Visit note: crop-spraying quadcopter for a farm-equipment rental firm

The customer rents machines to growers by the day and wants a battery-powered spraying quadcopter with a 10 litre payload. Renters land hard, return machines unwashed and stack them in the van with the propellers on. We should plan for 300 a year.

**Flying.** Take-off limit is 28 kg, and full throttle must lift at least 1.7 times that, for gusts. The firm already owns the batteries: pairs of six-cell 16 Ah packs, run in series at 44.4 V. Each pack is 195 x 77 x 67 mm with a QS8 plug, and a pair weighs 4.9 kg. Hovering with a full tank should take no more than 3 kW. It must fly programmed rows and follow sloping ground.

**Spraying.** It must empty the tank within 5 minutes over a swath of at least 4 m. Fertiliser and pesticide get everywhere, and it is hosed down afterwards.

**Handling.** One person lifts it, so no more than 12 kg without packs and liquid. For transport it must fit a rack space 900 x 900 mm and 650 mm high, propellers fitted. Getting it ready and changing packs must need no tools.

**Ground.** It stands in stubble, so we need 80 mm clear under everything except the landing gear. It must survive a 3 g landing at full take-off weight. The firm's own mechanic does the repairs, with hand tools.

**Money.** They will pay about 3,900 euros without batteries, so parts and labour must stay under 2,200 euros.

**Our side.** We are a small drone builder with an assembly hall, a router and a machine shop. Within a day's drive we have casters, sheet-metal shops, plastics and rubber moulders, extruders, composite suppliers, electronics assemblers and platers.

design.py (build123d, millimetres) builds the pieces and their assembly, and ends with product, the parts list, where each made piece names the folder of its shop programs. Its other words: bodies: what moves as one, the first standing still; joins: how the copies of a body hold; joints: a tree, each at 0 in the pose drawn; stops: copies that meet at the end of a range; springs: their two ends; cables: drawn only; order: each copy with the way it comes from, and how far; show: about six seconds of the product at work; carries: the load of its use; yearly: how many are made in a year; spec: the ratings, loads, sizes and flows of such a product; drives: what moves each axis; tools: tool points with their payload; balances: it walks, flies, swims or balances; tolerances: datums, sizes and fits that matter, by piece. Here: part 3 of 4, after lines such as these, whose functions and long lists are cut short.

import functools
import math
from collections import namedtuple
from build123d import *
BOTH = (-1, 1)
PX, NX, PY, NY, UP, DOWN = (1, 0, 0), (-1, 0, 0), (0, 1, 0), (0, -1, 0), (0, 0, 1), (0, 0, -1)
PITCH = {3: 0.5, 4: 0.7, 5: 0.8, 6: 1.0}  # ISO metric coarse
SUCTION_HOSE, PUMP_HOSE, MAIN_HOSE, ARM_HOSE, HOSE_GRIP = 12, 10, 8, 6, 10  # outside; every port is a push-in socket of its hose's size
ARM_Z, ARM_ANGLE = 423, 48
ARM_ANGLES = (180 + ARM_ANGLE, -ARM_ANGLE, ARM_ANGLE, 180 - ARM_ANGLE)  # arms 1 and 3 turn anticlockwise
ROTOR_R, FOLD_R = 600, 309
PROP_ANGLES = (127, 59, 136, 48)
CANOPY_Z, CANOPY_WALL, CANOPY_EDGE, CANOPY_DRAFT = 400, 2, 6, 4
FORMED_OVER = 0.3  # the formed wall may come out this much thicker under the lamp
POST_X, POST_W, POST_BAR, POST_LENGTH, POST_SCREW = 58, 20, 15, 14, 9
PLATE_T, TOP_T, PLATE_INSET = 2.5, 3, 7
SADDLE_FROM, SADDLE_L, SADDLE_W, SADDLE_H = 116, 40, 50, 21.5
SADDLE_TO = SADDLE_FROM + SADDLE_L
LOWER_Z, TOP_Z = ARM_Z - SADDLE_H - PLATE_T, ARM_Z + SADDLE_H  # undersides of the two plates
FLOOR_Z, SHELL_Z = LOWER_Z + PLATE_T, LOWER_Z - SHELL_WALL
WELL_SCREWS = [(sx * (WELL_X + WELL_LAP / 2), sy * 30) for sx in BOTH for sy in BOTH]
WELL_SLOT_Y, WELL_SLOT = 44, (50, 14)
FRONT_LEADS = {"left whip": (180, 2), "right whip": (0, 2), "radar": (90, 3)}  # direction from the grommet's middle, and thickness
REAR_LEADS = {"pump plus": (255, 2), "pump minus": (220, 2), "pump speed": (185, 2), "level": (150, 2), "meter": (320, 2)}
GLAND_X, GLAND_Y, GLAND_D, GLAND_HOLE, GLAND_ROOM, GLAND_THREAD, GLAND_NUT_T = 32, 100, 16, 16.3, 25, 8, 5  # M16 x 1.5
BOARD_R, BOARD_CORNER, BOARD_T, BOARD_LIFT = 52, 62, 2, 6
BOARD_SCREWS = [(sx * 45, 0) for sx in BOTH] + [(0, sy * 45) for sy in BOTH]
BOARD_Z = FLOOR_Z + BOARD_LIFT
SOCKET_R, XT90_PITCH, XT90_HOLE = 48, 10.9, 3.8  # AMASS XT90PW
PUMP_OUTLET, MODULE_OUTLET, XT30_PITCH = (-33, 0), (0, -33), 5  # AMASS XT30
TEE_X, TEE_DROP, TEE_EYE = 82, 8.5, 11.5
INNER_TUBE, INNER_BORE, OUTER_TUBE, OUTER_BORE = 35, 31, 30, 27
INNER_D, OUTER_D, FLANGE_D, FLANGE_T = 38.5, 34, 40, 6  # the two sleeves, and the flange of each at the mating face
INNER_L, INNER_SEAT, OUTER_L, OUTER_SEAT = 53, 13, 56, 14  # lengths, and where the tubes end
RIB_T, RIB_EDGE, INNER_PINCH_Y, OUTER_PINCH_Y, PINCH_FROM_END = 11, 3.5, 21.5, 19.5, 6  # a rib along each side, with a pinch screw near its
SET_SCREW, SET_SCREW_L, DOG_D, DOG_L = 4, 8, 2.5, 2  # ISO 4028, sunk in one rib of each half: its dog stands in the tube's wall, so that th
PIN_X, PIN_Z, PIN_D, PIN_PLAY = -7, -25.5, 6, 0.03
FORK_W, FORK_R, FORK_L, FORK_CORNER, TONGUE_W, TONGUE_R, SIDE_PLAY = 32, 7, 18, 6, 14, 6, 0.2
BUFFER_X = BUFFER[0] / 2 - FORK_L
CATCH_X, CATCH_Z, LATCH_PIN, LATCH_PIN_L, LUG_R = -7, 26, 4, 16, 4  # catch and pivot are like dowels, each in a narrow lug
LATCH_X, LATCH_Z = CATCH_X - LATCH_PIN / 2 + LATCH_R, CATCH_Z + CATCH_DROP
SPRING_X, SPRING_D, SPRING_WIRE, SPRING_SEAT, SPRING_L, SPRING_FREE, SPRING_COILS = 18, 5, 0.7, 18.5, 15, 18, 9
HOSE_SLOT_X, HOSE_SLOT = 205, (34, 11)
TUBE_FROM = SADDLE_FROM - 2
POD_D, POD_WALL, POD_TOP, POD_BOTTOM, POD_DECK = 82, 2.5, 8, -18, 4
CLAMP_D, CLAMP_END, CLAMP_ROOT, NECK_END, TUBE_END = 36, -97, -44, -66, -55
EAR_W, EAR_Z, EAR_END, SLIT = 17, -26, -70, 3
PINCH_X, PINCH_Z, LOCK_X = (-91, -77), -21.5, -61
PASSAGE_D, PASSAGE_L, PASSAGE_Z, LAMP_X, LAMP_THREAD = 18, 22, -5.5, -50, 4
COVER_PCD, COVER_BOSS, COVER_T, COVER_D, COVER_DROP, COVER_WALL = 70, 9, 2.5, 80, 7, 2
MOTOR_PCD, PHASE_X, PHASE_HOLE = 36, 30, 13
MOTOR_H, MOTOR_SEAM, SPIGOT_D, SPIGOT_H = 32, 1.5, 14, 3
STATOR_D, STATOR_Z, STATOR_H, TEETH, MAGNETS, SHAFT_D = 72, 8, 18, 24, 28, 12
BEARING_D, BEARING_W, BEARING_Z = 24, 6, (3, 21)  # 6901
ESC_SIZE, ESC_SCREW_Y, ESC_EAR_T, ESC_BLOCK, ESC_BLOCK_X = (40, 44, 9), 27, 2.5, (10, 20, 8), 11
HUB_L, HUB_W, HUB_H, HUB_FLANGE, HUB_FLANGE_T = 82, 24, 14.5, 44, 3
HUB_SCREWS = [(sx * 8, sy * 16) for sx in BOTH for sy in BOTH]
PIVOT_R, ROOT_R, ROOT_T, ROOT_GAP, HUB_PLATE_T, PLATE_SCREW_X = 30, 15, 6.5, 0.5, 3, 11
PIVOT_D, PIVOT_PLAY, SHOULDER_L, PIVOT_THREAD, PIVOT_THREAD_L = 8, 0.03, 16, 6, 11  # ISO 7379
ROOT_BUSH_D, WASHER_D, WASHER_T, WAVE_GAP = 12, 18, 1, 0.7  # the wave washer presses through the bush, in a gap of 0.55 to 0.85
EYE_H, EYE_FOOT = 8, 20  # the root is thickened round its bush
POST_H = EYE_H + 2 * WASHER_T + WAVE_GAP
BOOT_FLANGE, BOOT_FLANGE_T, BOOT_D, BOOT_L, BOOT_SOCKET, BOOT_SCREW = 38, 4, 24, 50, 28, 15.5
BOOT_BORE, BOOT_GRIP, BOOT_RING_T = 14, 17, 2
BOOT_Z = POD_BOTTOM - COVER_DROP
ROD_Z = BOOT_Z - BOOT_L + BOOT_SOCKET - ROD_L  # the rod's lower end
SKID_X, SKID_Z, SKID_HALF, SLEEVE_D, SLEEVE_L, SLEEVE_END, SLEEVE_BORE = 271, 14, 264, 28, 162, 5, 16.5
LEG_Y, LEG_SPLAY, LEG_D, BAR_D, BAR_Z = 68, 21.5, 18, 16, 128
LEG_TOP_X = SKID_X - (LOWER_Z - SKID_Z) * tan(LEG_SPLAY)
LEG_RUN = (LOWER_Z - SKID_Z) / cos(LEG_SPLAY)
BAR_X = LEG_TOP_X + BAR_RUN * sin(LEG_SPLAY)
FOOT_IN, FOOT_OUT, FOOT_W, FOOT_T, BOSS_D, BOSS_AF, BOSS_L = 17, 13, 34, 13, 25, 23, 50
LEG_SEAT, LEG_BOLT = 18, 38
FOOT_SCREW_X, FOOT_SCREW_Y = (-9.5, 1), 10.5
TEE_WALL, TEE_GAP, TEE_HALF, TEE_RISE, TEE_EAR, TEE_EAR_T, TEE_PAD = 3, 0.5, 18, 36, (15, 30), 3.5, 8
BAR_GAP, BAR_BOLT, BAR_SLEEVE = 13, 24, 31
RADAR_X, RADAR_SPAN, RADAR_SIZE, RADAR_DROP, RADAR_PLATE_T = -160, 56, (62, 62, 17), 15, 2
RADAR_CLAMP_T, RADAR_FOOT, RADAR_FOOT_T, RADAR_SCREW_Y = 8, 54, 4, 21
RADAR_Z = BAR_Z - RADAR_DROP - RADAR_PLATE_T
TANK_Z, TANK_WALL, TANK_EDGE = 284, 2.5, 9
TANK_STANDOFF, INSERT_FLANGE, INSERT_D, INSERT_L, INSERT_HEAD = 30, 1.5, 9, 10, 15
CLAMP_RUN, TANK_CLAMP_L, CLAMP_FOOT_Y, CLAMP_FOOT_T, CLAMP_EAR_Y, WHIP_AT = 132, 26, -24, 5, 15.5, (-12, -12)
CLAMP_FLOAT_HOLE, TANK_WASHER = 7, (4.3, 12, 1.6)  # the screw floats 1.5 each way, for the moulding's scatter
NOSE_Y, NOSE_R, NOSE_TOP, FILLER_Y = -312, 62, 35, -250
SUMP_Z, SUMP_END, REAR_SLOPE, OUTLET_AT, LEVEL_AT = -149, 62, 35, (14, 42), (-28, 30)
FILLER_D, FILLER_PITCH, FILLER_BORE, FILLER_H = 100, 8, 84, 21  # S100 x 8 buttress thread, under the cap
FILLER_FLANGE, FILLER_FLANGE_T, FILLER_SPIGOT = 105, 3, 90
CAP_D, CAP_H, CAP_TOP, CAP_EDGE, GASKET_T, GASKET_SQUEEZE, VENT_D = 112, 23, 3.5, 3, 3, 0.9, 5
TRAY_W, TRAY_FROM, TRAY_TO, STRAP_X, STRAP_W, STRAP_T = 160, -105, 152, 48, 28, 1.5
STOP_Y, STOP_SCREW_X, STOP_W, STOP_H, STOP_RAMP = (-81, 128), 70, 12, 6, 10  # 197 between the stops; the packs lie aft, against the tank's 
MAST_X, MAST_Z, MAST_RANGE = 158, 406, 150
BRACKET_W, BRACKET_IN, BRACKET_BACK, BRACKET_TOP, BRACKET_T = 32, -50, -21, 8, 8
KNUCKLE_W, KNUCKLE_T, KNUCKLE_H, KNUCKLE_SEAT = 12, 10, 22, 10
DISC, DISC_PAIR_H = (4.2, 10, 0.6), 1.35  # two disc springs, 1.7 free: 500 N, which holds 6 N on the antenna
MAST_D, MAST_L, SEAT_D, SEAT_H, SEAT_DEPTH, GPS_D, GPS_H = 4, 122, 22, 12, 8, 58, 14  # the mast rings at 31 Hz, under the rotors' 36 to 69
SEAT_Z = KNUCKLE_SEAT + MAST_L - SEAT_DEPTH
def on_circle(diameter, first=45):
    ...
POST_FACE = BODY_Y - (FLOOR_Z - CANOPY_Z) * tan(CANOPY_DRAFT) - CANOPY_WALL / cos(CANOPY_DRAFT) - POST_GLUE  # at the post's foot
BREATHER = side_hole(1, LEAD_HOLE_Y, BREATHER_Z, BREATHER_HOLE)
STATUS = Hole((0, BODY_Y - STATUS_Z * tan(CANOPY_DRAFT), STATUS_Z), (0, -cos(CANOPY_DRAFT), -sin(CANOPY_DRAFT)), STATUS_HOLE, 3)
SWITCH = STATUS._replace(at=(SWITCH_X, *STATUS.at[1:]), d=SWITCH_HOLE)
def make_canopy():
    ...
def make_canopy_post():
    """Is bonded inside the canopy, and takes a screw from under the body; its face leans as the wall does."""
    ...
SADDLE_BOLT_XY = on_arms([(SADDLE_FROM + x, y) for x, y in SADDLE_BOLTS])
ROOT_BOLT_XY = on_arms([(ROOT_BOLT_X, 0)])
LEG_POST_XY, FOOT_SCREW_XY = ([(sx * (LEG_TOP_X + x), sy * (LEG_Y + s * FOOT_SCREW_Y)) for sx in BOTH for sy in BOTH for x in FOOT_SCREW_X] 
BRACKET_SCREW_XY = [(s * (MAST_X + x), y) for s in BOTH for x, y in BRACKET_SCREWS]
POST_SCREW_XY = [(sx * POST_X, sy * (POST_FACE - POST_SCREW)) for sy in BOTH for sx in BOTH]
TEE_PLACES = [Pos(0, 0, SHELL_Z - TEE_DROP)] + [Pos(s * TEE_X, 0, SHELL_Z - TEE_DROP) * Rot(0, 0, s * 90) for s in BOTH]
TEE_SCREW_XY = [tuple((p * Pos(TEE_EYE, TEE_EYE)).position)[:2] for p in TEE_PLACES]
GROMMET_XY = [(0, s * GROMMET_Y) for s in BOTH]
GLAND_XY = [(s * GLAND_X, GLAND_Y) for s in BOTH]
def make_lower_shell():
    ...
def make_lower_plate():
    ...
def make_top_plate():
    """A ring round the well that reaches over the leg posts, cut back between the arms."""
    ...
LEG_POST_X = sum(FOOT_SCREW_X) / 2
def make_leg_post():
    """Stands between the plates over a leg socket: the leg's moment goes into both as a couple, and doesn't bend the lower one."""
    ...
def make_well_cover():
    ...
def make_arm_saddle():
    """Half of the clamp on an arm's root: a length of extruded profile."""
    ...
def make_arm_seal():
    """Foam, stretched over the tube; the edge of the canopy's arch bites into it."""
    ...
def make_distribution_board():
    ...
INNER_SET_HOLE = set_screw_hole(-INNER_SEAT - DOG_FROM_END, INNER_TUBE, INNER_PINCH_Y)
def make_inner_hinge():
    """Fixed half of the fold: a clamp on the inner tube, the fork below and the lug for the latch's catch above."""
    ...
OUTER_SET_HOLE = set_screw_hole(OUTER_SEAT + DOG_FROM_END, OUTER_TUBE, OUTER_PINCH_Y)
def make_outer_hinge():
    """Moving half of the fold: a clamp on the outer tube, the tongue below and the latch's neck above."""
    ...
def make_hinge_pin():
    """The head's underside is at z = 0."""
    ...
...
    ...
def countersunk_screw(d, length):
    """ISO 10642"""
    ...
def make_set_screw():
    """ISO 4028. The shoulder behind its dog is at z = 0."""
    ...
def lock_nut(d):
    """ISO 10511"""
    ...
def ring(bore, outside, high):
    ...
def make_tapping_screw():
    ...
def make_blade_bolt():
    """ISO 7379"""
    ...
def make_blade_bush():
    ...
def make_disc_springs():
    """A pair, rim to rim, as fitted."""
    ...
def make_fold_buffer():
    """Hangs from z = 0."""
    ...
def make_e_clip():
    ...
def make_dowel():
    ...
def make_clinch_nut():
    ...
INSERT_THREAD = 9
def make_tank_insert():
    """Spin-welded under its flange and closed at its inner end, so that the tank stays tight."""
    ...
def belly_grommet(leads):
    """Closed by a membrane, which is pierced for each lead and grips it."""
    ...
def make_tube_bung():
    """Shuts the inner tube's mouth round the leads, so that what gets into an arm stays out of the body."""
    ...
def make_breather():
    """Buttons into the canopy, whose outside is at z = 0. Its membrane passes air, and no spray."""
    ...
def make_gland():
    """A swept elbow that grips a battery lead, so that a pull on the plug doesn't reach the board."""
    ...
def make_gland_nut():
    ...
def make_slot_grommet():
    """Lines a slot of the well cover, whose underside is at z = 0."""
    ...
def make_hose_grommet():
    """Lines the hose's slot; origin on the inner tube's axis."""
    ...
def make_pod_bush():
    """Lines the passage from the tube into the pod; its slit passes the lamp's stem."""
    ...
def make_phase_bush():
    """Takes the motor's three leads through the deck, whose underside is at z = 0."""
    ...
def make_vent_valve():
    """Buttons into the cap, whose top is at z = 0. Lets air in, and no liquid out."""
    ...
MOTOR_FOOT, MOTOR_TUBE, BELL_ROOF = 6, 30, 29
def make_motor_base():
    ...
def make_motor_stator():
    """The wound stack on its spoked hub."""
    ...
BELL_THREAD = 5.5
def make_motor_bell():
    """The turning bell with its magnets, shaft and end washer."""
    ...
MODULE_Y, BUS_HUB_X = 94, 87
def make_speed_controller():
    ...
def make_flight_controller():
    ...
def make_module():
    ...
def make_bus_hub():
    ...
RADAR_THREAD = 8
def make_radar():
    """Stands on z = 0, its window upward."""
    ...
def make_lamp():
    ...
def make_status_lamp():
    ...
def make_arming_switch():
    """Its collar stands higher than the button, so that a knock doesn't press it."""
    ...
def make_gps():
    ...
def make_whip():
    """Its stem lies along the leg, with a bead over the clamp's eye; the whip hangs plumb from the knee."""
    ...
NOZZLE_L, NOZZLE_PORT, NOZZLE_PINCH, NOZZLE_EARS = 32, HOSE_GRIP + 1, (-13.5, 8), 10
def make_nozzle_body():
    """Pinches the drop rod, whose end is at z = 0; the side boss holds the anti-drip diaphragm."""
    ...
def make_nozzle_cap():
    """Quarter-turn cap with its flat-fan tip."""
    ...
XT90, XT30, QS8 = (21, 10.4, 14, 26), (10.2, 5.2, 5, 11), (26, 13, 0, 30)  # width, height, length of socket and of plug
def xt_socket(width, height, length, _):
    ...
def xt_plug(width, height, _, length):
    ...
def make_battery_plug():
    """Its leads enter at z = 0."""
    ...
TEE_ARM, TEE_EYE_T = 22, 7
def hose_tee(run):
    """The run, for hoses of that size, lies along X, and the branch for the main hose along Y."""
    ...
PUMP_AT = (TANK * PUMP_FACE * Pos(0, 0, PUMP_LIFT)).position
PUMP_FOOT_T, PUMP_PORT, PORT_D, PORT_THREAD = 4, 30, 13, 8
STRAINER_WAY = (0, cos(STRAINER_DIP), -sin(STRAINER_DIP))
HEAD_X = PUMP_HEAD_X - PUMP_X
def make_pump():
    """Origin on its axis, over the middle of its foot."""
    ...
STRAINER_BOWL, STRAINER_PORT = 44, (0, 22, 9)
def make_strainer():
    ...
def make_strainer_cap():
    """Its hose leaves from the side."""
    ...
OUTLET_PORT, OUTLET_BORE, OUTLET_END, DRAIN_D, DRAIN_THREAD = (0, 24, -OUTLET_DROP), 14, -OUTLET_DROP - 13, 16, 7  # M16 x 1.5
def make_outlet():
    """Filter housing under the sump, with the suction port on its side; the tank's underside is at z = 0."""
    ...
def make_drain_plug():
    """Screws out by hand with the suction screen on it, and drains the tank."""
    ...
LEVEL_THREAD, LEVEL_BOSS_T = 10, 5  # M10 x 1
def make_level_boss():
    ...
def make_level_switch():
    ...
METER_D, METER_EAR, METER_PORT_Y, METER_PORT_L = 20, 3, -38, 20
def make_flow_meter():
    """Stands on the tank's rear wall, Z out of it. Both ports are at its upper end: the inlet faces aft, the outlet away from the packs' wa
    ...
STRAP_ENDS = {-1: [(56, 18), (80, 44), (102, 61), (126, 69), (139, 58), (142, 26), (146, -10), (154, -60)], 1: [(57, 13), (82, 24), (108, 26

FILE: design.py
def make_strap():
    """Is pinched under the tray and comes up through its slots; both ends lie open. Over two packs they overlap by 60."""
    z, turn = INSERT_FLANGE / 2, 3.5
    with BuildPart() as strap:
        with BuildSketch(Plane.XZ):
            with BuildLine() as path:
                Line((turn - STRAP_X, z), (STRAP_X - turn, z))
                for s, points in STRAP_ENDS.items():
                    bend = TangentArc((s * (STRAP_X - turn), z), (s * (STRAP_X + 0.8), z + 2.5), tangent=(s, 0))
                    Spline(bend @ 1, *[(s * x, h) for x, h in points], tangents=(bend % 1, (s * 0.2, -1)))
            add(Face(path.wire().offset_2d(STRAP_T / 2)))
        extrude(amount=STRAP_W / 2, both=True)
        x, h = STRAP_ENDS[1][-1]
        with BuildSketch(Plane((x, 0, h), x_dir=PY, z_dir=(1, 0, 0.2))):  # the buckle
            with Locations((0, -4)):
                RectangleRounded(STRAP_W + 6, 12, 3)
                SlotOverall(STRAP_W + 1, 4, mode=Mode.SUBTRACT)
        extrude(amount=1.5, both=True)
    return strap.part


# ======================================================================== Where each copy stands
ARMS = [Pos(0, 0, ARM_Z) * Rot(0, 0, a) for a in ARM_ANGLES]
FOLDS = [arm * Pos(FOLD_R, 0, 0) for arm in ARMS]
PODS = [arm * Pos(ROTOR_R, 0, 0) for arm in ARMS]
MOTORS = [pod * Pos(0, 0, POD_TOP) for pod in PODS]
ROTORS = [Pos(motor.position) * Rot(0, 0, a) for motor, a in zip(MOTORS, PROP_ANGLES)]
HUBS = [rotor * Pos(0, 0, MOTOR_H) for rotor in ROTORS]
PIVOTS = [hub * Rot(0, 0, a) * Pos(PIVOT_R, 0, HUB_H) for hub in HUBS for a in (0, 180)]
BLADES = [pivot * Pos(0, 0, WASHER_T + EYE_H / 2) for pivot in PIVOTS]
MASTS = [Rot(0, 0, a) * Pos(MAST_X, 0, MAST_Z) for a in (180, 0)]
LEG_FRAMES = [leg_frame(sx, sy) for sx, sy in LEGS]
FLIP, TO_X, TO_MINUS_X, TO_Y, TO_MINUS_Y = Rot(180, 0, 0), Rot(0, 90, 0), Rot(0, -90, 0), Rot(-90, 0, 0), Rot(90, 0, 0)  # where a piece's Z is turned
AT_SKID = Pos(0, 0, -LEG_RUN) * Location(Plane((0, 0, 0), x_dir=PY, z_dir=PX))
SKID_TEES = [leg * AT_SKID for leg in LEG_FRAMES]
SKIDS = [leg_frame(s, 0) * AT_SKID for s in BOTH]
BAR_TEES = [Pos(s * BAR_X, -LEG_Y, BAR_Z) * TO_MINUS_Y for s in BOTH]
BAR_BOLTS = [tee * Pos(x, 0, 0) for s, tee in zip(BOTH, BAR_TEES) for x in (0, -s * BAR_BOLT)]
RADAR = Pos(RADAR_X, -LEG_Y, RADAR_Z)
RADAR_CLAMPS = [Pos(RADAR_X + s * RADAR_SPAN / 2, -LEG_Y, BAR_Z) for s in BOTH]
FILLER = TANK * Pos(0, FILLER_Y, NOSE_TOP)
CAP_Z = FILLER_H + GASKET_T - GASKET_SQUEEZE + CAP_TOP
STRAINER = Location(Plane(PUMP_AT + Vector(HEAD_X, 0, 0) + Vector(STRAINER_WAY) * PUMP_PORT, x_dir=NX, z_dir=STRAINER_WAY))
BOARD_TOP, DECK_TOP = BOARD_Z + BOARD_T, TOP_Z + TOP_T
ARM_SOCKETS = [Rot(0, 0, a) * Pos(SOCKET_R, 0, BOARD_TOP + XT90[1] / 2) * Location(Plane.YZ) for a in ARM_ANGLES]
SMALL_SOCKETS = [Pos(*PUMP_OUTLET, BOARD_TOP) * Rot(0, 0, 90), Pos(*MODULE_OUTLET, BOARD_TOP)]
BATTERY_PLUGS = [Location(Plane((-48, 208, 322), x_dir=(0.8, 0, -0.6), z_dir=(-0.42, 0.72, -0.56))), Location(Plane((26, 204, 322), x_dir=PX, z_dir=(0, 0.55, -0.84)))]  # they hang on their leads


def each(frames, *places):
    return [frame * place for frame in frames for place in places]


def at_height(points, z, turn=Rot(0, 0, 0)):
    return [Pos(x, y, z) * turn for x, y in points]


def across(x, z, half):
    """Places for the head and the nut of a bolt that crosses along Y."""
    return Pos(x, -half, z) * TO_MINUS_Y, Pos(x, half, z) * TO_Y


def on_canopy(hole):
    return Pos(0, 0, CANOPY_Z) * Location(Plane(hole.at, x_dir=Vector(hole.along).cross(Vector(UP)), z_dir=-Vector(hole.along)))


def fold_screws(x, y):
    return each(FOLDS, *[Pos(x, s * y, RIB_T / 2) for s in BOTH])


PLACES = {
    "Lower plate": [Pos(0, 0, LOWER_Z)],
    "Lower shell": [Pos(0, 0, SHELL_Z)],
    "Top plate": [Pos(0, 0, TOP_Z)],
    "Well cover": [Pos(0, 0, DECK_TOP)],
    "Canopy": [Pos(0, 0, CANOPY_Z)],
    "Canopy post": [Pos(sx * POST_X, sy * POST_FACE, FLOOR_Z) * Rot(0, 0, 90 - 90 * sy) for sy in BOTH for sx in BOTH],
    "Status lamp": [on_canopy(STATUS) * Pos(0, 0, FORMED_OVER)],
    "Arming switch": [on_canopy(SWITCH) * Pos(0, 0, FORMED_OVER)],
    "Breather": [on_canopy(BREATHER)],
    "Post screw": at_height(POST_SCREW_XY, SHELL_Z, FLIP),
    "Arm saddle": each(ARMS, Pos(SADDLE_FROM, 0, 0) * FLIP) + each(ARMS, Pos(SADDLE_FROM, 0, 0)),
    "Saddle bolt": at_height(SADDLE_BOLT_XY, DECK_TOP),
    "Saddle nut": at_height(SADDLE_BOLT_XY, LOWER_Z, FLIP),
    "Root bolt": at_height(ROOT_BOLT_XY, DECK_TOP),
    "Root nut": at_height(ROOT_BOLT_XY, LOWER_Z, FLIP),
    "Well nut": at_height(WELL_SCREWS, TOP_Z, FLIP),
    "Well screw": at_height(WELL_SCREWS, DECK_TOP + PLATE_T),
    "Front grommet": at_height(GROMMET_XY[:1], SHELL_Z),
    "Rear grommet": at_height(GROMMET_XY[1:], SHELL_Z),
    "Slot grommet": at_height([(0, s * WELL_SLOT_Y) for s in BOTH], DECK_TOP),
    "Gland": at_height(GLAND_XY, LOWER_Z, FLIP),
    "Gland nut": at_height(GLAND_XY, FLOOR_Z),
    "Distribution board": [Pos(0, 0, BOARD_Z)],
    "Board spacer": at_height(BOARD_SCREWS, FLOOR_Z),
    "Board screw": at_height(BOARD_SCREWS, BOARD_TOP),
    "Board nut": at_height(BOARD_SCREWS, LOWER_Z, FLIP),
    "Arm socket": ARM_SOCKETS,
    "Arm plug": each(ARM_SOCKETS, Pos(0, 0, XT90[2])),
    "Small socket": SMALL_SOCKETS,
    "Small plug": each(SMALL_SOCKETS, Pos(0, 0, XT30[2])),
    "Battery plug": BATTERY_PLUGS,
    "Flight controller": [Pos(0, 0, DECK_TOP + PLATE_T)],
    "Power module": [Pos(0, -MODULE_Y, DECK_TOP)],
    "Receiver": [Pos(0, MODULE_Y, DECK_TOP) * Rot(0, 0, 180)],
    "Bus hub": [Pos(BUS_HUB_X, 0, DECK_TOP)],
    "Hose tee": TEE_PLACES[:1],
    "Arm tee": TEE_PLACES[1:],
    "Tee screw": at_height(TEE_SCREW_XY, FLOOR_Z),
    "Tee nut": each(TEE_PLACES, Pos(TEE_EYE, TEE_EYE, TEE_DROP - TEE_EYE_T) * FLIP),

    "Arm seal": each(ARMS, Pos(SADDLE_TO, 0, 0) * Location(Plane.YZ)),
    "Inner tube": each(ARMS, Pos(TUBE_FROM, 0, 0)),
    "Hose grommet": each(ARMS, Pos(HOSE_SLOT_X, 0, 0)),
    "Inner hinge": FOLDS,
    "Outer hinge": FOLDS,
    "Outer tube": each(FOLDS, Pos(OUTER_SEAT, 0, 0)),
    "Inner screw": fold_screws(PINCH_FROM_END - INNER_L, INNER_PINCH_Y),
    "Outer screw": fold_screws(OUTER_L - PINCH_FROM_END, OUTER_PINCH_Y),
    "Inner set screw": each(FOLDS, across(INNER_SET_HOLE.at[0], 0, INNER_TUBE / 2)[1]),
    "Outer set screw": each(FOLDS, across(OUTER_SET_HOLE.at[0], 0, OUTER_TUBE / 2)[1]),
    "Tube bung": each(ARMS, Pos(TUBE_FROM, 0, 0)),
    "Fold buffer": each(FOLDS, Pos(BUFFER_X, 0, -INNER_D / 2)),
    "Hinge pin": each(FOLDS, across(PIN_X, PIN_Z, FORK_W / 2)[0]),
    "Pin clip": each(FOLDS, across(PIN_X, PIN_Z, FORK_W / 2 + 0.125)[1] * Rot(0, 0, -90)),
    "Latch lever": each(FOLDS, Pos(LATCH_X, 0, LATCH_Z)),
    "Latch pin": each(FOLDS, Pos(LATCH_X, -LATCH_PIN_L / 2, LATCH_Z) * TO_Y),
    "Catch pin": each(FOLDS, Pos(CATCH_X, -LATCH_PIN_L / 2, CATCH_Z) * TO_Y),
    "Latch spring": each(FOLDS, Pos(SPRING_X, 0, SPRING_SEAT)),

    "Pod base": PODS,
    "Pinch screw": each(PODS, *[across(x, PINCH_Z, EAR_W / 2)[1] for x in PINCH_X]),
    "Lock screw": each(PODS, *across(LOCK_X, 0, CLAMP_D / 2)),
    "Lamp": each(PODS, Pos(LAMP_X, 0, POD_BOTTOM)),
    "Speed controller": each(PODS, Pos(0, 0, DECK_Z) * FLIP),
    "Controller screw": each(PODS, *at_height([(0, s * ESC_SCREW_Y) for s in BOTH], DECK_Z - ESC_EAR_T, FLIP)),
    "Pod bush": each(PODS, Pos(TUBE_END, 0, PASSAGE_Z)),
    "Phase bush": each(PODS, Pos(PHASE_X, 0, DECK_Z)),
    "Motor base": MOTORS,
    "Motor stator": MOTORS,
    "Motor bearing": each(MOTORS, *[Pos(0, 0, z) for z in BEARING_Z]),
    "Motor bell": ROTORS,
    "Motor screw": each(PODS, *at_height(on_circle(MOTOR_PCD), DECK_Z, FLIP)),
    "Pod cover": each(PODS, Pos(0, 0, POD_BOTTOM)),
    "Cover screw": each(PODS, *at_height(on_circle(COVER_PCD), POD_BOTTOM - COVER_T, FLIP)),
    "Rod boot": each(PODS, Pos(0, 0, BOOT_Z)),
    "Boot ring": each(PODS, Pos(0, 0, BOOT_Z - BOOT_FLANGE_T - BOOT_RING_T)),
    "Boot screw": each(PODS, *at_height(BOOT_SCREW_XY, BOOT_Z - BOOT_FLANGE_T - BOOT_RING_T, FLIP)),
    "Drop rod": each(PODS, Pos(0, 0, ROD_Z) * TO_MINUS_X),
    "Nozzle body": each(PODS, Pos(0, 0, ROD_Z)),
    "Nozzle screw": each(PODS, across(NOZZLE_PINCH[0], ROD_Z + NOZZLE_PINCH[1], NOZZLE_EARS / 2)[0]),
    "Nozzle cap": each(PODS, Pos(0, 0, ROD_Z - NOZZLE_L)),
    "Hub": HUBS,
    "Hub screw": each(HUBS, *at_height(HUB_SCREWS, HUB_FLANGE_T)),
    "Hub plate": each(HUBS, Pos(0, 0, HUB_H + POST_H)),
    "Plate screw": each(HUBS, *[Pos(s * PLATE_SCREW_X, 0, HUB_H + POST_H + HUB_PLATE_T) for s in BOTH]),
    "Blade washer": each(PIVOTS, Pos(0, 0, 0), Pos(0, 0, WASHER_T + EYE_H)),
    "Blade spring": each(PIVOTS, Pos(0, 0, 2 * WASHER_T + EYE_H)),
    "Blade bush": each(PIVOTS, Pos(0, 0, WASHER_T)),
    "Blade bolt": each(PIVOTS, Pos(0, 0, POST_H + HUB_PLATE_T)),
    "Blade CCW": BLADES[0:2] + BLADES[4:6],
    "Blade CW": BLADES[2:4] + BLADES[6:8],

    "Leg socket": LEG_FRAMES,
    "Socket screw": at_height(FOOT_SCREW_XY, FLOOR_Z),

    "Leg post": [Pos(sx * (LEG_TOP_X + LEG_POST_X), sy * (LEG_Y - FOOT_SCREW_Y), FLOOR_Z) for sx, sy in LEGS],
    "Leg post bolt": at_height(LEG_POST_XY, DECK_TOP),
    "Front leg": each(LEG_FRAMES[:2], Pos(0, 0, -LEG_SEAT) * TO_X),
    "Rear leg": each(LEG_FRAMES[2:], Pos(0, 0, -LEG_SEAT) * TO_X),
    "Leg bolt": [leg * across(0, -LEG_BOLT, BOSS_AF / 2)[sx * sy > 0] for leg, (sx, sy) in zip(LEG_FRAMES, LEGS)],
    "Leg nut": [leg * across(0, -LEG_BOLT, BOSS_AF / 2)[sx * sy < 0] for leg, (sx, sy) in zip(LEG_FRAMES, LEGS)],
    "Skid": each(SKIDS, Pos(-SKID_L / 2, 0, 0)),
    "Skid sleeve": each(SKIDS, Pos(-SKID_HALF, 0, 0) * TO_X, Pos(SKID_HALF, 0, 0) * TO_MINUS_X),
    "Skid tee": each(SKID_TEES, Rot(0, 0, 0), Rot(0, 180, 0)),
    "Skid bolt": each(SKID_TEES, Pos(0, 0, PAD_H)),
    "Skid nut": each(SKID_TEES, Pos(0, 0, -PAD_H) * FLIP),
    "Ear bolt": each(SKID_TEES, *at_height(SKID_TEE_EARS, TEE_EAR_T)),
    "Ear nut": each(SKID_TEES, *at_height(SKID_TEE_EARS, -TEE_EAR_T, Rot(180, 0, 90))),
    "Crossbar": [Pos(-BAR_L / 2, -LEG_Y, BAR_Z)],
    "Bar tee left": [BAR_TEES[0], BAR_TEES[1] * Rot(0, 180, 0)],
    "Bar tee right": [BAR_TEES[1], BAR_TEES[0] * Rot(0, 180, 0)],
    "Bar bolt": each(BAR_BOLTS, Pos(0, 0, PAD_H)),
    "Bar nut": each(BAR_BOLTS, Pos(0, 0, -PAD_H) * FLIP),
    "Radar clamp": RADAR_CLAMPS,
    "Radar plate": [RADAR],
    "Radar": [RADAR * FLIP],
    "Radar screw": each([RADAR], *at_height(RADAR_SCREW_XY, RADAR_PLATE_T + RADAR_FOOT_T)),
    "Tank clamp": CLAMP_FRAMES,
    "Locating screw": each(CLAMP_FRAMES, Pos(CLAMP_RING, 0, 0) * TO_X),
    "Clamp bolt": each(CLAMP_FRAMES, Pos(CLAMP_EAR_W / 2, CLAMP_EAR_Y, 0) * TO_X) + each(RADAR_CLAMPS, across(0, RADAR_PINCH, CLAMP_EAR_W / 2)[0]),
    "Clamp nut": each(CLAMP_FRAMES, Pos(-CLAMP_EAR_W / 2, CLAMP_EAR_Y, 0) * TO_MINUS_X) + each(RADAR_CLAMPS, across(0, RADAR_PINCH, CLAMP_EAR_W / 2)[1]),
    "Whip antenna": [leg * Pos(WHIP_AT[0], sx * WHIP_AT[1], -CLAMP_RUN - TANK_CLAMP_L / 2) for leg, sx in zip(LEG_FRAMES, BOTH)],

    "Tank": [TANK],
    "Tank insert": each([TANK], *INSERTS),
    "Tank washer": each([TANK], *each(SIDE_INSERTS, Pos(0, 0, INSERT_FLANGE + CLAMP_FOOT_T))),
    "Tank screw": each([TANK], *each(SIDE_INSERTS, Pos(0, 0, INSERT_FLANGE + CLAMP_FOOT_T + TANK_WASHER[2]))),
    "Filler neck": [FILLER],
    "Cap": [FILLER * Pos(0, 0, CAP_Z)],
    "Vent valve": [FILLER * Pos(0, 0, CAP_Z)],
    "Cap gasket": [FILLER * Pos(0, 0, CAP_Z - CAP_TOP - GASKET_T)],
    "Battery tray": [TANK * Pos(0, 0, INSERT_FLANGE)],
    "Battery strap": [TANK],
    "Pack stop": [TANK * Pos(0, y, INSERT_FLANGE + PLATE_T) * Rot(0, 0, a) for y, a in zip(STOP_Y, (180, 0))],
    "Tray screw": each([TANK], *each(TRAY_INSERTS, Pos(0, 0, INSERT_FLANGE + PLATE_T + STOP_H))),
    "Fitting screw": each([TANK], *each(PUMP_INSERTS, Pos(0, 0, INSERT_FLANGE + PUMP_FOOT_T)), *each(METER_INSERTS, Pos(0, 0, INSERT_FLANGE + METER_EAR))),
    "Pump": [Pos(PUMP_AT)],
    "Strainer": [STRAINER],
    "Strainer cap": [STRAINER * Pos(0, 0, STRAINER_BOWL)],
    "Outlet": [TANK * Pos(*OUTLET_AT, SUMP_Z)],
    "Drain plug": [TANK * Pos(*OUTLET_AT, SUMP_Z + OUTLET_END)],
    "Level boss": [TANK * Pos(*LEVEL_AT, SUMP_Z)],
    "Level switch": [TANK * Pos(*LEVEL_AT, SUMP_Z - LEVEL_BOSS_T)],
    "Flow meter": [TANK * METER_FACE],

    "Mast bracket": MASTS,
    "Bracket screw": at_height(BRACKET_SCREW_XY, FLOOR_Z),
    "Mast knuckle": MASTS,
    "Mast washer": each(MASTS, Pos(0, KNUCKLE_T / 2, 0) * TO_Y),
    "Mast screw": each(MASTS, Pos(0, KNUCKLE_T / 2 + DISC_PAIR_H, 0) * TO_Y),
    "Mast nut": each(MASTS, Pos(0, -BRACKET_W / 2, 0) * TO_MINUS_Y),
    "Mast": each(MASTS, Pos(0, 0, KNUCKLE_SEAT)),
    "Antenna seat": each(MASTS, Pos(0, 0, SEAT_Z)),
    "Satellite antenna": each(MASTS, Pos(0, 0, SEAT_Z + SEAT_H)),
}


def placed(name, piece):
    return [place * piece for place in PLACES[name]]


if __name__ == "__main__":
    assembly = Compound(children=[
        *placed("Lower plate", make_lower_plate()),  # Lower plate
        *placed("Lower shell", make_lower_shell()),  # Lower shell
        *placed("Top plate", make_top_plate()),  # Top plate
        *placed("Well cover", make_well_cover()),  # Well cover
        *placed("Canopy", make_canopy()),  # Canopy
        *placed("Canopy post", make_canopy_post()),  # Canopy post
        *placed("Status lamp", make_status_lamp()),  # Status lamp
        *placed("Arming switch", make_arming_switch()),  # Arming switch
        *placed("Breather", make_breather()),  # Breather
        *placed("Post screw", button_screw(3, 10)),  # Post screw
        *placed("Arm saddle", make_arm_saddle()),  # Arm saddle
        *placed("Saddle bolt", cap_screw(3, 55)),  # Saddle bolt
        *placed("Saddle nut", lock_nut(3)),  # Saddle nut
        *placed("Root bolt", cap_screw(4, 55)),  # Root bolt
        *placed("Root nut", lock_nut(4)),  # Root nut
        *placed("Well nut", make_clinch_nut()),  # Well nut
        *placed("Well screw", cap_screw(3, 8)),  # Well screw
        *placed("Front grommet", belly_grommet(FRONT_LEADS)),  # Front grommet
        *placed("Rear grommet", belly_grommet(REAR_LEADS)),  # Rear grommet
        *placed("Slot grommet", make_slot_grommet()),  # Slot grommet
        *placed("Gland", make_gland()),  # Gland
        *placed("Gland nut", make_gland_nut()),  # Gland nut
        *placed("Distribution board", make_distribution_board()),  # Distribution board
        *placed("Board spacer", ring(3.2, 6, BOARD_LIFT)),  # Board spacer
        *placed("Board screw", button_screw(3, 16)),  # Board screw
        *placed("Board nut", lock_nut(3)),  # Board nut
        *placed("Arm socket", xt_socket(*XT90)),  # Arm socket
        *placed("Arm plug", xt_plug(*XT90)),  # Arm plug
        *placed("Small socket", xt_socket(*XT30)),  # Small socket
        *placed("Small plug", xt_plug(*XT30)),  # Small plug
        *placed("Battery plug", make_battery_plug()),  # Battery plug
        *placed("Flight controller", make_flight_controller()),  # Flight controller
        *placed("Power module", make_module()),  # Power module
        *placed("Receiver", make_module()),  # Receiver
        *placed("Bus hub", make_bus_hub()),  # Bus hub
        *placed("Hose tee", hose_tee(MAIN_HOSE)),  # Hose tee
        *placed("Arm tee", hose_tee(ARM_HOSE)),  # Arm tee
        *placed("Tee screw", button_screw(3, 16)),  # Tee screw
        *placed("Tee nut", lock_nut(3)),  # Tee nut
        *placed("Arm seal", make_arm_seal()),  # Arm seal
        *placed("Inner tube", make_inner_tube()),  # Inner tube
        *placed("Hose grommet", make_hose_grommet()),  # Hose grommet
        *placed("Inner hinge", make_inner_hinge()),  # Inner hinge
        *placed("Outer hinge", make_outer_hinge()),  # Outer hinge
        *placed("Outer tube", make_outer_tube()),  # Outer tube
        *placed("Inner screw", cap_screw(3, 12)),  # Inner screw
        *placed("Outer screw", cap_screw(3, 12)),  # Outer screw
        *placed("Inner set screw", make_set_screw()),  # Inner set screw
        *placed("Outer set screw", make_set_screw()),  # Outer set screw
        *placed("Tube bung", make_tube_bung()),  # Tube bung
        *placed("Fold buffer", make_fold_buffer()),  # Fold buffer
        *placed("Hinge pin", make_hinge_pin()),  # Hinge pin
        *placed("Pin clip", make_e_clip()),  # Pin clip
        *placed("Latch lever", make_latch_lever()),  # Latch lever
        *placed("Latch pin", make_dowel()),  # Latch pin
        *placed("Catch pin", make_dowel()),  # Catch pin
        *placed("Latch spring", make_latch_spring()),  # Latch spring
        *placed("Pod base", make_pod_base()),  # Pod base
        *placed("Pinch screw", cap_screw(3, 16)),  # Pinch screw
        *placed("Lock screw", button_screw(3, 5)),  # Lock screw
        *placed("Lamp", make_lamp()),  # Lamp
        *placed("Speed controller", make_speed_controller()),  # Speed controller
        *placed("Controller screw", cap_screw(3, 6)),  # Controller screw
        *placed("Pod bush", make_pod_bush()),  # Pod bush
        *placed("Phase bush", make_phase_bush()),  # Phase bush
        *placed("Motor base", make_motor_base()),  # Motor base
        *placed("Motor stator", make_motor_stator()),  # Motor stator
        *placed("Motor bearing", ring(SHAFT_D, BEARING_D, BEARING_W)),  # Motor bearing
        *placed("Motor bell", make_motor_bell()),  # Motor bell
        *placed("Motor screw", countersunk_screw(4, 10)),  # Motor screw
        *placed("Pod cover", make_pod_cover()),  # Pod cover
        *placed("Cover screw", button_screw(3, 8)),  # Cover screw
        *placed("Rod boot", make_rod_boot()),  # Rod boot
        *placed("Boot ring", make_boot_ring()),  # Boot ring
        *placed("Boot screw", make_tapping_screw()),  # Boot screw
        *placed("Drop rod", make_drop_rod()),  # Drop rod
        *placed("Nozzle body", make_nozzle_body()),  # Nozzle body
        *placed("Nozzle screw", cap_screw(3, 10)),  # Nozzle screw
        *placed("Nozzle cap", make_nozzle_cap()),  # Nozzle cap
        *placed("Hub", make_hub()),  # Hub
        *placed("Hub screw", cap_screw(3, 8)),  # Hub screw
        *placed("Hub plate", make_hub_plate()),  # Hub plate
        *placed("Plate screw", button_screw(3, 10)),  # Plate screw
        *placed("Blade washer", ring(PIVOT_D + 0.2, WASHER_D, WASHER_T)),  # Blade washer
        *placed("Blade spring", ring(8.4, 16, 0.5)),  # Blade spring
        *placed("Blade bush", make_blade_bush()),  # Blade bush
        *placed("Blade bolt", make_blade_bolt()),  # Blade bolt
        *placed("Blade CCW", make_blade_ccw()),  # Blade CCW
        *placed("Blade CW", make_blade_cw()),  # Blade CW
        *placed("Leg socket", make_leg_socket()),  # Leg socket
        *placed("Socket screw", cap_screw(4, 10)),  # Socket screw
        *placed("Leg post", make_leg_post()),  # Leg post
        *placed("Leg post bolt", cap_screw(4, 55)),  # Leg post bolt
        *placed("Front leg", make_front_leg()),  # Front leg
        *placed("Rear leg", make_rear_leg()),  # Rear leg
        *placed("Leg bolt", button_screw(3, 30)),  # Leg bolt
        *placed("Leg nut", lock_nut(3)),  # Leg nut
        *placed("Skid", make_skid()),  # Skid
        *placed("Skid sleeve", make_skid_sleeve()),  # Skid sleeve
        *placed("Skid tee", make_skid_tee()),  # Skid tee
        *placed("Skid bolt", button_screw(3, 30)),  # Skid bolt
        *placed("Skid nut", lock_nut(3)),  # Skid nut
        *placed("Ear bolt", button_screw(3, 12)),  # Ear bolt
        *placed("Ear nut", lock_nut(3)),  # Ear nut
        *placed("Crossbar", make_crossbar()),  # Crossbar
        *placed("Bar tee left", make_bar_tee_left()),  # Bar tee left
        *placed("Bar tee right", make_bar_tee_right()),  # Bar tee right
        *placed("Bar bolt", button_screw(3, 30)),  # Bar bolt
        *placed("Bar nut", lock_nut(3)),  # Bar nut
        *placed("Radar clamp", make_radar_clamp()),  # Radar clamp
        *placed("Radar plate", make_radar_plate()),  # Radar plate
        *placed("Radar", make_radar()),  # Radar
        *placed("Radar screw", cap_screw(3, 12)),  # Radar screw
        *placed("Tank clamp", make_tank_clamp()),  # Tank clamp
        *placed("Locating screw", button_screw(3, 5)),  # Locating screw
        *placed("Clamp bolt", button_screw(3, 16)),  # Clamp bolt
        *placed("Clamp nut", lock_nut(3)),  # Clamp nut
        *placed("Whip antenna", make_whip()),  # Whip antenna
        *placed("Tank", make_tank()),  # Tank
        *placed("Tank insert", make_tank_insert()),  # Tank insert
        *placed("Tank screw", button_screw(4, 12)),  # Tank screw
        *placed("Tank washer", ring(*TANK_WASHER)),  # Tank washer
        *placed("Filler neck", make_filler_neck()),  # Filler neck
        *placed("Cap", make_cap()),  # Cap
        *placed("Vent valve", make_vent_valve()),  # Vent valve
        *placed("Cap gasket", make_cap_gasket()),  # Cap gasket
        *placed("Battery tray", make_battery_tray()),  # Battery tray
        *placed("Battery strap", make_strap()),  # Battery strap
        *placed("Pack stop", make_pack_stop()),  # Pack stop
        *placed("Tray screw", countersunk_screw(4, 16)),  # Tray screw
        *placed("Fitting screw", button_screw(4, 10)),  # Fitting screw
        *placed("Pump", make_pump()),  # Pump
        *placed("Strainer", make_strainer()),  # Strainer
        *placed("Strainer cap", make_strainer_cap()),  # Strainer cap
        *placed("Outlet", make_outlet()),  # Outlet
        *placed("Drain plug", make_drain_plug()),  # Drain plug
        *placed("Level boss", make_level_boss()),  # Level boss
        *placed("Level switch", make_level_switch()),  # Level switch
        *placed("Flow meter", make_flow_meter()),  # Flow meter
        *placed("Mast bracket", make_mast_bracket()),  # Mast bracket
        *placed("Bracket screw", cap_screw(4, 12)),  # Bracket screw
        *placed("Mast knuckle", make_mast_knuckle()),  # Mast knuckle
        *placed("Mast washer", make_disc_springs()),  # Mast washer
        *placed("Mast screw", cap_screw(4, 30)),  # Mast screw
        *placed("Mast nut", lock_nut(4)),  # Mast nut
        *placed("Mast", make_mast()),  # Mast
        *placed("Antenna seat", make_antenna_seat()),  # Antenna seat
        *placed("Satellite antenna", make_gps()),  # Satellite antenna
    ])


# ======================================================================== The product
def point(frame, *xyz):
    return [round(v, 3) for v in (frame * Pos(*xyz)).position]


def way(frame, direction):
    return [round(v, 6) for v in (frame * Pos(*direction)).position - frame.position]


def copies(name, numbers=None):
    return [f"{name}-{n}" for n in numbers or range(1, len(PLACES[name]) + 1)]


def share(name, k, of=4):
    """The numbers of the copies that belong to arm (leg, mast) k."""
    count = len(PLACES[name]) // of
    return range(count * (k - 1) + 1, count * k + 1)


def of_arm(k, *names):
    return [copy for name in names for copy in copies(name, share(name, k))]


def blade_copy(k, side):
    return f"Blade {'CCW' if k % 2 else 'CW'}-{(k - 1) // 2 * 2 + side}"


def fit(name, numbers=None, side=UP, travel=30, **more):
    """Steps that bring these copies in from that side of their own."""
    steps = {}
    for n in numbers or range(1, len(PLACES[name]) + 1):
        steps.setdefault(tuple(way(PLACES[name][n - 1], side)), []).append(f"{name}-{n}")
    return [{"put": names, "from": list(direction), "travel": travel, **more} for direction, names in steps.items()]


def arm_steps(k):
    fold, pod = FOLDS[k - 1], PODS[k - 1]

    def put(name, side=UP, travel=30):
        return fit(name, share(name, k), side, travel)
    sprayer = [{"put": [f"Pod cover-{k}"]}, *put("Rod boot", DOWN), *put("Boot ring", DOWN, 60), *put("Boot screw", UP, 60), *put("Drop rod", NX, 40), *put("Nozzle body", DOWN), *put("Nozzle screw"), *put("Nozzle cap", DOWN)]
    drive = [{"put": [f"Pod base-{k}"]}, *put("Pod bush", NX, 70), {"put": of_arm(k, "Motor base", "Motor stator", "Motor bearing", "Motor bell"), "from": UP, "travel": 40}, *put("Motor screw", UP, 40),
             *put("Phase bush", DOWN), *put("Speed controller", UP, 40), *put("Controller screw", UP, 40), *put("Lamp", DOWN),
             {"group": f"sprayer {k}", "steps": sprayer}, {"put": [f"@sprayer {k}"], "from": DOWN, "travel": 30}, *put("Cover screw")]
    return [{"group": f"pod {k}", "steps": drive},
            {"group": f"arm {k}", "steps": [
                {"put": [f"Inner hinge-{k}"]}, *put("Catch pin", DOWN), *put("Inner tube", NX, 50), *put("Inner set screw"), *put("Inner screw"), *put("Arm seal", DOWN, 60), *put("Hose grommet", DOWN), *put("Tube bung", NX), *put("Fold buffer", DOWN),
                *put("Outer hinge", PX, 40), *put("Hinge pin", UP, 35), *put("Pin clip", NX, 15), *put("Latch spring"), *put("Latch lever"), *put("Latch pin", DOWN),
                *put("Outer tube", PX, 50), *put("Outer set screw"), *put("Outer screw"),
                {"put": [f"@pod {k}"], "from": way(pod, PX), "travel": 50}, *put("Pinch screw"), *put("Lock screw")]},
            {"put": [f"@arm {k}"], "from": way(fold, PX), "travel": 70}]


def propeller_steps(k):
    washers, blades = share("Blade washer", k), []
    for side, n in zip(TWO, share("Blade bush", k)):
        blades += [{"group": f"blade {n}", "steps": [{"put": [f"Blade bush-{n}"]}, {"put": [blade_copy(k, side)], "from": UP, "travel": 20}]}, {"put": [f"@blade {n}"], "from": UP, "travel": 30}]
    return [*fit("Hub", [k]), *fit("Hub screw", share("Hub screw", k)), *fit("Blade washer", washers[0::2]), *blades, *fit("Blade washer", washers[1::2]), *fit("Blade spring", share("Blade spring", k)),
            *fit("Hub plate", [k]), *fit("Blade bolt", share("Blade bolt", k)), *fit("Plate screw", share("Plate screw", k))]


FOUR, TWO = (1, 2, 3, 4), (1, 2)
PLUG_WAY = [(10, 0, 0), (0, 0, 18), (-45, 0, 0), (0, 0, 50)]  # off its socket, over it and up through the well
ORDER = [
    {"put": ["Lower plate-1"]}, *fit("Lower shell", side=DOWN), *fit("Leg socket", side=DOWN), *fit("Socket screw"), *fit("Mast bracket", side=DOWN), *fit("Bracket screw"),
    *fit("Front grommet", side=DOWN), *fit("Rear grommet", side=DOWN), *fit("Gland"), *fit("Gland nut"),
    *fit("Hose tee", side=DOWN), *fit("Arm tee", side=DOWN), *fit("Tee screw"), *fit("Tee nut"),
    {"group": "board", "steps": [{"put": ["Distribution board-1"]}, {"put": copies("Arm socket") + copies("Small socket"), "from": UP, "travel": 20}]},
    *fit("Board spacer"), {"put": ["@board"], "from": UP, "travel": 30}, *fit("Board screw"), *fit("Board nut"), *fit("Battery plug"),
    *fit("Arm saddle", FOUR, DOWN), *fit("Arm saddle", [5, 6, 7, 8]), *fit("Leg post"),
    {"group": "top plate", "steps": [{"put": ["Top plate-1"]}, *fit("Well nut")]}, {"put": ["@top plate"], "from": UP, "travel": 30}, *fit("Saddle bolt", travel=60), *fit("Leg post bolt", travel=60),
    *[step for k in FOUR for step in arm_steps(k)], *fit("Root bolt", travel=60), *fit("Saddle nut", travel=60), *fit("Root nut", travel=60),
    *fit("Front leg", side=PX, travel=50), *fit("Rear leg", side=PX, travel=50), *fit("Leg bolt", travel=35), *fit("Leg nut", travel=15),
    *[{"put": [f"Tank clamp-{k}"], "from": way(LEG_FRAMES[k - 1], DOWN), "travel": 300} for k in FOUR], *fit("Locating screw"), *fit("Clamp bolt", FOUR), *fit("Clamp nut", FOUR, travel=15),
    *[{"put": [f"Skid-{k}"], "from": way(SKIDS[k - 1], NY), "travel": 30} for k in TWO], *fit("Skid tee"), *fit("Skid bolt", travel=35), *fit("Skid nut"), *fit("Ear bolt"), *fit("Ear nut"),
    *fit("Skid sleeve", side=DOWN, travel=170),
    {"group": "tray", "steps": [{"put": ["Battery tray-1"]}, {"put": ["Battery strap-1"], "in_place": "threaded"}]},
    {"group": "tank", "steps": [
        {"put": ["Tank-1"]}, *fit("Filler neck"), *fit("Tank insert"), *fit("Outlet", side=DOWN), *fit("Drain plug", side=DOWN), *fit("Level boss", side=DOWN), *fit("Level switch", side=DOWN, travel=40),
        {"put": ["@tray"], "from": UP, "travel": 60}, *fit("Pack stop"), *fit("Tray screw"),
        {"put": ["Pump-1"], "from": way(PUMP_FACE, UP), "travel": 40}, *fit("Flow meter"), *fit("Fitting screw"), *fit("Strainer"), *fit("Strainer cap")]},
    {"put": ["@tank"], "path": [[0, 0, -8], [0, -420, 0]]},  # it comes in low, where the legs stand wider, and is lifted between the clamps
    *fit("Tank washer", travel=10), *fit("Tank screw"), *fit("Whip antenna", side=DOWN, travel=35),
    {"group": "crossbar", "steps": [
        {"put": ["Crossbar-1"]}, *fit("Radar clamp", [2], NX, 100), *fit("Radar clamp", [1], NX, 50), *fit("Clamp bolt", [5, 6]), *fit("Clamp nut", [5, 6]),
        *fit("Radar plate", side=DOWN), *fit("Radar"), *fit("Radar screw")]},
    {"put": ["@crossbar"], "from": DOWN, "travel": 60}, *fit("Bar tee left"), *fit("Bar tee right"), *fit("Bar bolt", travel=35), *fit("Bar nut"),
    *[{"put": [f"Arm plug-{k}"], "path": [way(arm, move) for move in PLUG_WAY]} for k, arm in zip(FOUR, ARMS)], *fit("Small plug"), *fit("Well cover"), *fit("Slot grommet"), *fit("Well screw"),
    *fit("Flight controller"), *fit("Power module"), *fit("Receiver"), *fit("Bus hub"),
    {"group": "canopy", "steps": [{"put": ["Canopy-1"]}, *fit("Canopy post", side=NY), *fit("Status lamp"), *fit("Arming switch"), *fit("Breather")]}, {"put": ["@canopy"], "from": UP, "travel": 100}, *fit("Post screw", travel=15),
    *fit("Mast knuckle"), *fit("Mast washer"), *fit("Mast screw", travel=35), *fit("Mast nut"), *fit("Mast"), *fit("Antenna seat"), *fit("Satellite antenna"),
    *[step for k in FOUR for step in propeller_steps(k)],
    {"group": "cap", "steps": [{"put": ["Cap-1"]}, *fit("Vent valve"), *fit("Cap gasket", side=DOWN)]}, {"put": ["@cap"], "from": UP, "travel": 25},
]


# ---- Pieces
def made(name, material, finish, **more):
    return {name: {"folder": name.lower().replace(" ", "_"), "material": material, "finish": finish, **more}}


def bought(name, what, finish, grams, material="PA6", **more):
    return {name: {"bought": what, "finish": finish, "material": material, "grams": grams, **more}}


def standard(what, *names):
    return {name: {"bought": what, "finish": "stainless steel"} for name in names}


def thread(male, d, start, end, pitch=None):
    return {"male": male, "d": d, "pitch": pitch or PITCH[d], "from": list(start), "to": list(end)}


ALU, PROFILE, NYLON, STAINLESS = "aluminium 6061-T6", "aluminium 6063-T6", "PA6-GF30", "stainless steel 304"
LAMINATE = "phenolic laminate"
BLACK, ANODISED, CARBON, RED, WHITE, RUBBER = "#202124 plastic", "#2a2b30 anodised", "#303136 plastic", "#ee2229 plastic", "#f1f0f6 plastic", "black rubber"
ORANGE, YELLOW, BLADE_GREY = "#f0962d plastic", "#f2c01d plastic", "#4b4c58 plastic"
DOG_SCREW, DOG_THREAD = "black stainless dog-point set screw ISO 4028 M4 x 8", thread(True, SET_SCREW, (0, 0, SET_SCREW_L - DOG_L), (0, 0, 0))
MOTOR = "brushless outrunner motor 100 rpm/V, 44.4 V, 63 A peak"
NOZZLE = "pressure nozzle 110-015 with anti-drip valve, pinch collar and push-in port 6 mm"
FILTER = "in-line strainer, 50 mesh, with push-in port 10 mm"
MEMBRANE = "rubber membrane grommet 24 x 30"
SUMP_FILTER = "weld-in tank outlet with push-in port 12 mm, and sealed drain plug with 30 mesh screen"
XT90_PAIR, XT30_PAIR = "XT90PW socket and plug 90 A", "XT30 socket and plug 15 A"  # sprung contacts keep each pair together

PIECES = {
    **made("Lower plate", LAMINATE, CARBON), **made("Top plate", LAMINATE, CARBON), **made("Well cover", LAMINATE, CARBON), **made("Battery tray", LAMINATE, "#dcdbe8 plastic"),
    **made("Canopy", "ASA", RED), **made("Lower shell", "ASA", BLACK), **made("Canopy post", ALU, ANODISED), **made("Arm saddle", PROFILE, ANODISED), **made("Arm seal", "foam", RUBBER),
    **made("Distribution board", "FR4", "green plastic"), **made("Leg post", ALU, ANODISED), **made("Pack stop", "HDPE", WHITE),
    **made("Inner hinge", ALU, ANODISED), **made("Outer hinge", ALU, ANODISED), **made("Hinge pin", "stainless steel 17-4 PH H1025", "blackened steel"), **made("Latch lever", ALU, ANODISED),
    **made("Latch spring", STAINLESS, "stainless steel"),
    **made("Pod base", ALU, ANODISED), **made("Pod cover", NYLON, BLACK), **made("Rod boot", "rubber EPDM", RUBBER), **made("Boot ring", ALU, ANODISED), **made("Drop rod", ALU, ANODISED),
    **made("Hub", "aluminium 7075-T6", ANODISED), **made("Hub plate", ALU, ANODISED),
    # Blades are weighed and paired within 0.1 g, and each propeller is balanced on an arbor before it is fitted.
    **made("Blade CCW", NYLON, BLADE_GREY), **made("Blade CW", NYLON, BLADE_GREY),
    **made("Leg socket", ALU, ANODISED), **made("Front leg", ALU, ANODISED), **made("Rear leg", ALU, ANODISED), **made("Skid", ALU, ANODISED), **made("Crossbar", ALU, ANODISED),
    **made("Skid sleeve", "foam", RUBBER), **made("Skid tee", NYLON, BLACK), **made("Bar tee left", NYLON, BLACK), **made("Bar tee right", NYLON, BLACK),
    **made("Tank clamp", PROFILE, ANODISED), **made("Radar clamp", ALU, ANODISED), **made("Radar plate", ALU, ANODISED),
    **made("Tank", "HDPE", WHITE), **made("Cap gasket", "foam", WHITE),
    **made("Mast bracket", ALU, ANODISED), **made("Mast knuckle", ALU, ANODISED), **made("Mast", "aluminium 7075-T6", "#c98288 anodised"), **made("Antenna seat", ALU, "#5a2326 anodised"),

    # The tubes' clear glass scrim keeps the carbon off the aluminium that grips them.
    **bought("Inner tube", "3K carbon tube 35 x 31 with glass scrim, supplied cut and drilled", "#4a4b54 plastic", 55, "carbon fibre"),
    **bought("Outer tube", "3K carbon tube 30 x 27 with glass scrim, supplied cut and drilled", "#43444d plastic", 46, "carbon fibre"),
    **bought("Motor base", MOTOR, "aluminium", 52, ALU, threads=[thread(False, 4, (x, y, 0), (x, y, MOTOR_FOOT)) for x, y in on_circle(MOTOR_PCD)]),
    **bought("Motor stator", MOTOR, "copper", 290, "copper"), **bought("Motor bearing", MOTOR, "steel", 11, "bearing steel 100Cr6"),
    **bought("Motor bell", MOTOR, "#1e1f22 paint", 170, ALU, threads=[thread(False, 3, (x, y, MOTOR_H), (x, y, MOTOR_H - BELL_THREAD)) for x, y in HUB_SCREWS]),
    **bought("Speed controller", "potted sensorless speed controller 60 V 80 A", BLACK, 55, ALU),
    **bought("Lamp", "LED navigation lamp 12 V 1 W", "#e4e4e6 plastic", 5, "PC", threads=[thread(True, LAMP_THREAD, (0, 0, 0), (0, 0, LAMP_THREAD))]),
    **bought("Nozzle body", NOZZLE, BLACK, 30, "acetal (POM)", threads=[thread(False, 3, (NOZZLE_PINCH[0], 0.6, NOZZLE_PINCH[1]), (NOZZLE_PINCH[0], NOZZLE_EARS / 2, NOZZLE_PINCH[1]))]),
    **bought("Nozzle cap", NOZZLE, "#10a86c plastic", 7, "acetal (POM)"),
    **bought("Blade bolt", "stainless shoulder screw ISO 7379 8 x 16, M6, with locking patch", "stainless steel", 13, "stainless steel 316",
             threads=[thread(True, PIVOT_THREAD, (0, 0, -SHOULDER_L), (0, 0, -SHOULDER_L - PIVOT_THREAD_L))]),
    **bought("Inner set screw", DOG_SCREW, "blackened steel", 0.5, STAINLESS, threads=[DOG_THREAD]), **bought("Outer set screw", DOG_SCREW, "blackened steel", 0.5, STAINLESS, threads=[DOG_THREAD]),
    **bought("Blade bush", "bronze bush 8 x 12 x 8", "bronze", 4, "phosphor bronze"), **bought("Blade washer", "plastic thrust washer 8 x 18 x 1", BLACK, 0.3, "acetal (POM)"),
    **bought("Mast washer", "pair of stainless disc springs DIN 2093 10 x 4.2 x 0.6", "stainless steel", 0.6, "stainless spring steel 301"),
    **bought("Fold buffer", "polyurethane buffer pad 12 x 5 x 3, 90 Shore A", RUBBER, 0.2, "TPU"), **bought("Tank washer", "heavy washer DIN 7349 M4", "stainless steel", 1.2, STAINLESS),
    **bought("Filler neck", "spin-weld tank neck S100 x 8", WHITE, 40, "HDPE", threads=[thread(True, FILLER_D, (0, 0, FILLER_H), (0, 0, FILLER_FLANGE_T), FILLER_PITCH)]),
    **bought("Cap", "ribbed tank cap S100 x 8 with vent hole", WHITE, 60, "HDPE", threads=[thread(False, FILLER_D, (0, 0, -CAP_H), (0, 0, -CAP_TOP - CAP_RELIEF), FILLER_PITCH)]),
    **bought("Tank insert", "blind spin-weld boss with M4 metal thread", WHITE, 2, "HDPE", threads=[thread(False, 4, (0, 0, INSERT_FLANGE), (0, 0, INSERT_FLANGE - INSERT_THREAD))]),
    **bought("Pump", "brushless diaphragm pump 44 to 52 V 60 W, 5 L/min, 6 bar, with driver and push-in inlet 12 mm", BLACK, 340, "PP",
             threads=[thread(False, PORT_D, Vector(HEAD_X, 0, 0) + Vector(STRAINER_WAY) * PUMP_PORT, Vector(HEAD_X, 0, 0) + Vector(STRAINER_WAY) * (PUMP_PORT - PORT_THREAD - 2), 1.337)]),  # G1/4
    **bought("Strainer", FILTER, "#dcdcde plastic", 14, "PP", threads=[thread(True, PORT_D, (0, 0, 0), (0, 0, -PORT_THREAD), 1.337)]), **bought("Strainer cap", FILTER, BLACK, 10, "PP"),
    **bought("Outlet", SUMP_FILTER, BLACK, 12, "HDPE", threads=[thread(False, DRAIN_D, (0, 0, OUTLET_END), (0, 0, OUTLET_END + DRAIN_THREAD + 1), 1.5)]),
    **bought("Drain plug", SUMP_FILTER, BLACK, 5, "PP", threads=[thread(True, DRAIN_D, (0, 0, 0), (0, 0, DRAIN_THREAD), 1.5)]),
    **bought("Level boss", "spin-weld boss M10 x 1", WHITE, 2, "HDPE", threads=[thread(False, LEVEL_THREAD, (0, 0, -LEVEL_BOSS_T), (0, 0, TANK_WALL + 0.5), 1)]),
    **bought("Level switch", "screw-in liquid level switch 5 V, M10 x 1, with its seal", "#2b2fa8 plastic", 8, "PP", threads=[thread(True, LEVEL_THREAD, (0, 0, 0), (0, 0, 8), 1)]),
    **bought("Flow meter", "turbine flow meter 5 V, 0.3 to 6 L/min, push-in ports 10 and 8 mm", BLACK, 45, "acetal (POM)"),
    **bought("Hose tee", "push-in tee 8 mm", BLACK, 10, "acetal (POM)"), **bought("Arm tee", "push-in reducing tee 6-8-6 mm", BLACK, 10, "acetal (POM)"),
    **bought("Battery strap", "hook-and-loop battery strap with buckle, 28 mm", "#18181a plastic", 14, "fabric"),

    **bought("Flight controller", "flight controller 5 V 2 W with gyroscopes, accelerometers and barometer", "#3a3c42 paint", 60, ALU),
    **bought("Power module", "power module 60 V to 5 V and 12 V, 3 A", BLACK, 40, ALU), **bought("Receiver", "2.4 GHz receiver 5 V 1 W", BLACK, 22), **bought("Bus hub", "CAN bus hub 12 V", BLACK, 20),
    **bought("Satellite antenna", "satellite receiver with compass 5 V", "white plastic", 35, "ASA"), **bought("Whip antenna", "2.4 GHz whip antenna", BLACK, 10, "TPE"),
    **bought("Radar", "terrain radar 24 GHz 12 V 2 W", "#26272c plastic", 85, threads=[thread(False, 3, (x, y, 0), (x, y, RADAR_THREAD)) for x, y in RADAR_SCREW_XY]),
    **bought("Arm socket", XT90_PAIR, YELLOW, 8), **bought("Arm plug", XT90_PAIR, YELLOW, 8),
    **bought("Small socket", XT30_PAIR, YELLOW, 1), **bought("Small plug", XT30_PAIR, YELLOW, 1),
    **bought("Battery plug", "QS8 anti-spark battery plug 150 A, 300 A peak", ORANGE, 22),
    **bought("Arming switch", "sealed low-profile push switch 5 V, 12 mm, with leads", YELLOW, 6),
    **bought("Status lamp", "LED status lamp 5 V 0.5 W", BLACK, 5, "PC"), **bought("Breather", "push-in membrane vent 5 mm", RUBBER, 0.2, "rubber EPDM"),
    **bought("Front grommet", MEMBRANE, RUBBER, 4, "rubber EPDM"), **bought("Rear grommet", MEMBRANE, RUBBER, 4, "rubber EPDM"),
    **bought("Tube bung", "soft slit cable seal for a 31 bore, three holes", RUBBER, 8, "rubber EPDM"), **bought("Board spacer", "nylon spacer 6 x 3.2 x 6", "white plastic", 0.2),
    **bought("Slot grommet", "oval rubber grommet 50 x 14", RUBBER, 1, "rubber EPDM"), **bought("Hose grommet", "oval rubber grommet 34 x 11", RUBBER, 1, "rubber EPDM"),
    **bought("Pod bush", "slit rubber cable bush 18 x 19", RUBBER, 1, "rubber EPDM"), **bought("Phase bush", "rubber cable bush 13 x 10", RUBBER, 0.6, "rubber EPDM"),
    **bought("Gland", "nylon elbow cable gland M16 x 1.5, 5 to 10 mm", BLACK, 10, threads=[thread(True, GLAND_D, (0, 0, 0), (0, 0, -GLAND_THREAD), 1.5)]),
    **bought("Gland nut", "nylon lock nut M16 x 1.5", BLACK, 1.5, threads=[thread(False, GLAND_D, (0, 0, 0), (0, 0, GLAND_NUT_T), 1.5)]),
    **bought("Vent valve", "duckbill vent valve 5 mm", WHITE, 0.3, "rubber FKM"),

    # Screws in tapped metal go in wet with medium threadlocker, which also keeps the spray out of the thread; the others have nylon-insert nuts.
    **standard("ISO4762 M3x6", "Controller screw"), **standard("ISO4762 M3x8", "Well screw", "Hub screw"), **standard("ISO4762 M3x10", "Nozzle screw"), **standard("ISO4762 M3x12", "Radar screw", "Inner screw", "Outer screw"), **standard("ISO4762 M3x16", "Pinch screw"), **standard("ISO4762 M3x55", "Saddle bolt"),
    **standard("ISO4762 M4x10", "Socket screw"), **standard("ISO4762 M4x12", "Bracket screw"), **standard("ISO4762 M4x30", "Mast screw"), **standard("ISO4762 M4x55", "Root bolt", "Leg post bolt"),
    **standard("ISO7380 M3x5", "Lock screw", "Locating screw"), **standard("ISO7380 M3x8", "Cover screw"), **standard("ISO7380 M3x10", "Post screw", "Plate screw"), **standard("ISO7380 M3x12", "Ear bolt"),
    **standard("ISO7380 M3x16", "Board screw", "Tee screw", "Clamp bolt"), **standard("ISO7380 M3x30", "Leg bolt", "Skid bolt", "Bar bolt"),
    **standard("ISO7380 M4x10", "Fitting screw"), **standard("ISO7380 M4x12", "Tank screw"), **standard("ISO10642 M4x10", "Motor screw"), **standard("ISO10642 M4x16", "Tray screw"),
    **standard("ISO10511 M3", "Saddle nut", "Board nut", "Tee nut", "Leg nut", "Skid nut", "Ear nut", "Bar nut", "Clamp nut"), **standard("ISO10511 M4", "Root nut", "Mast nut"),
    **standard("CLINCH M3", "Well nut"),  # in laminate it is a broaching nut with a knurled shank
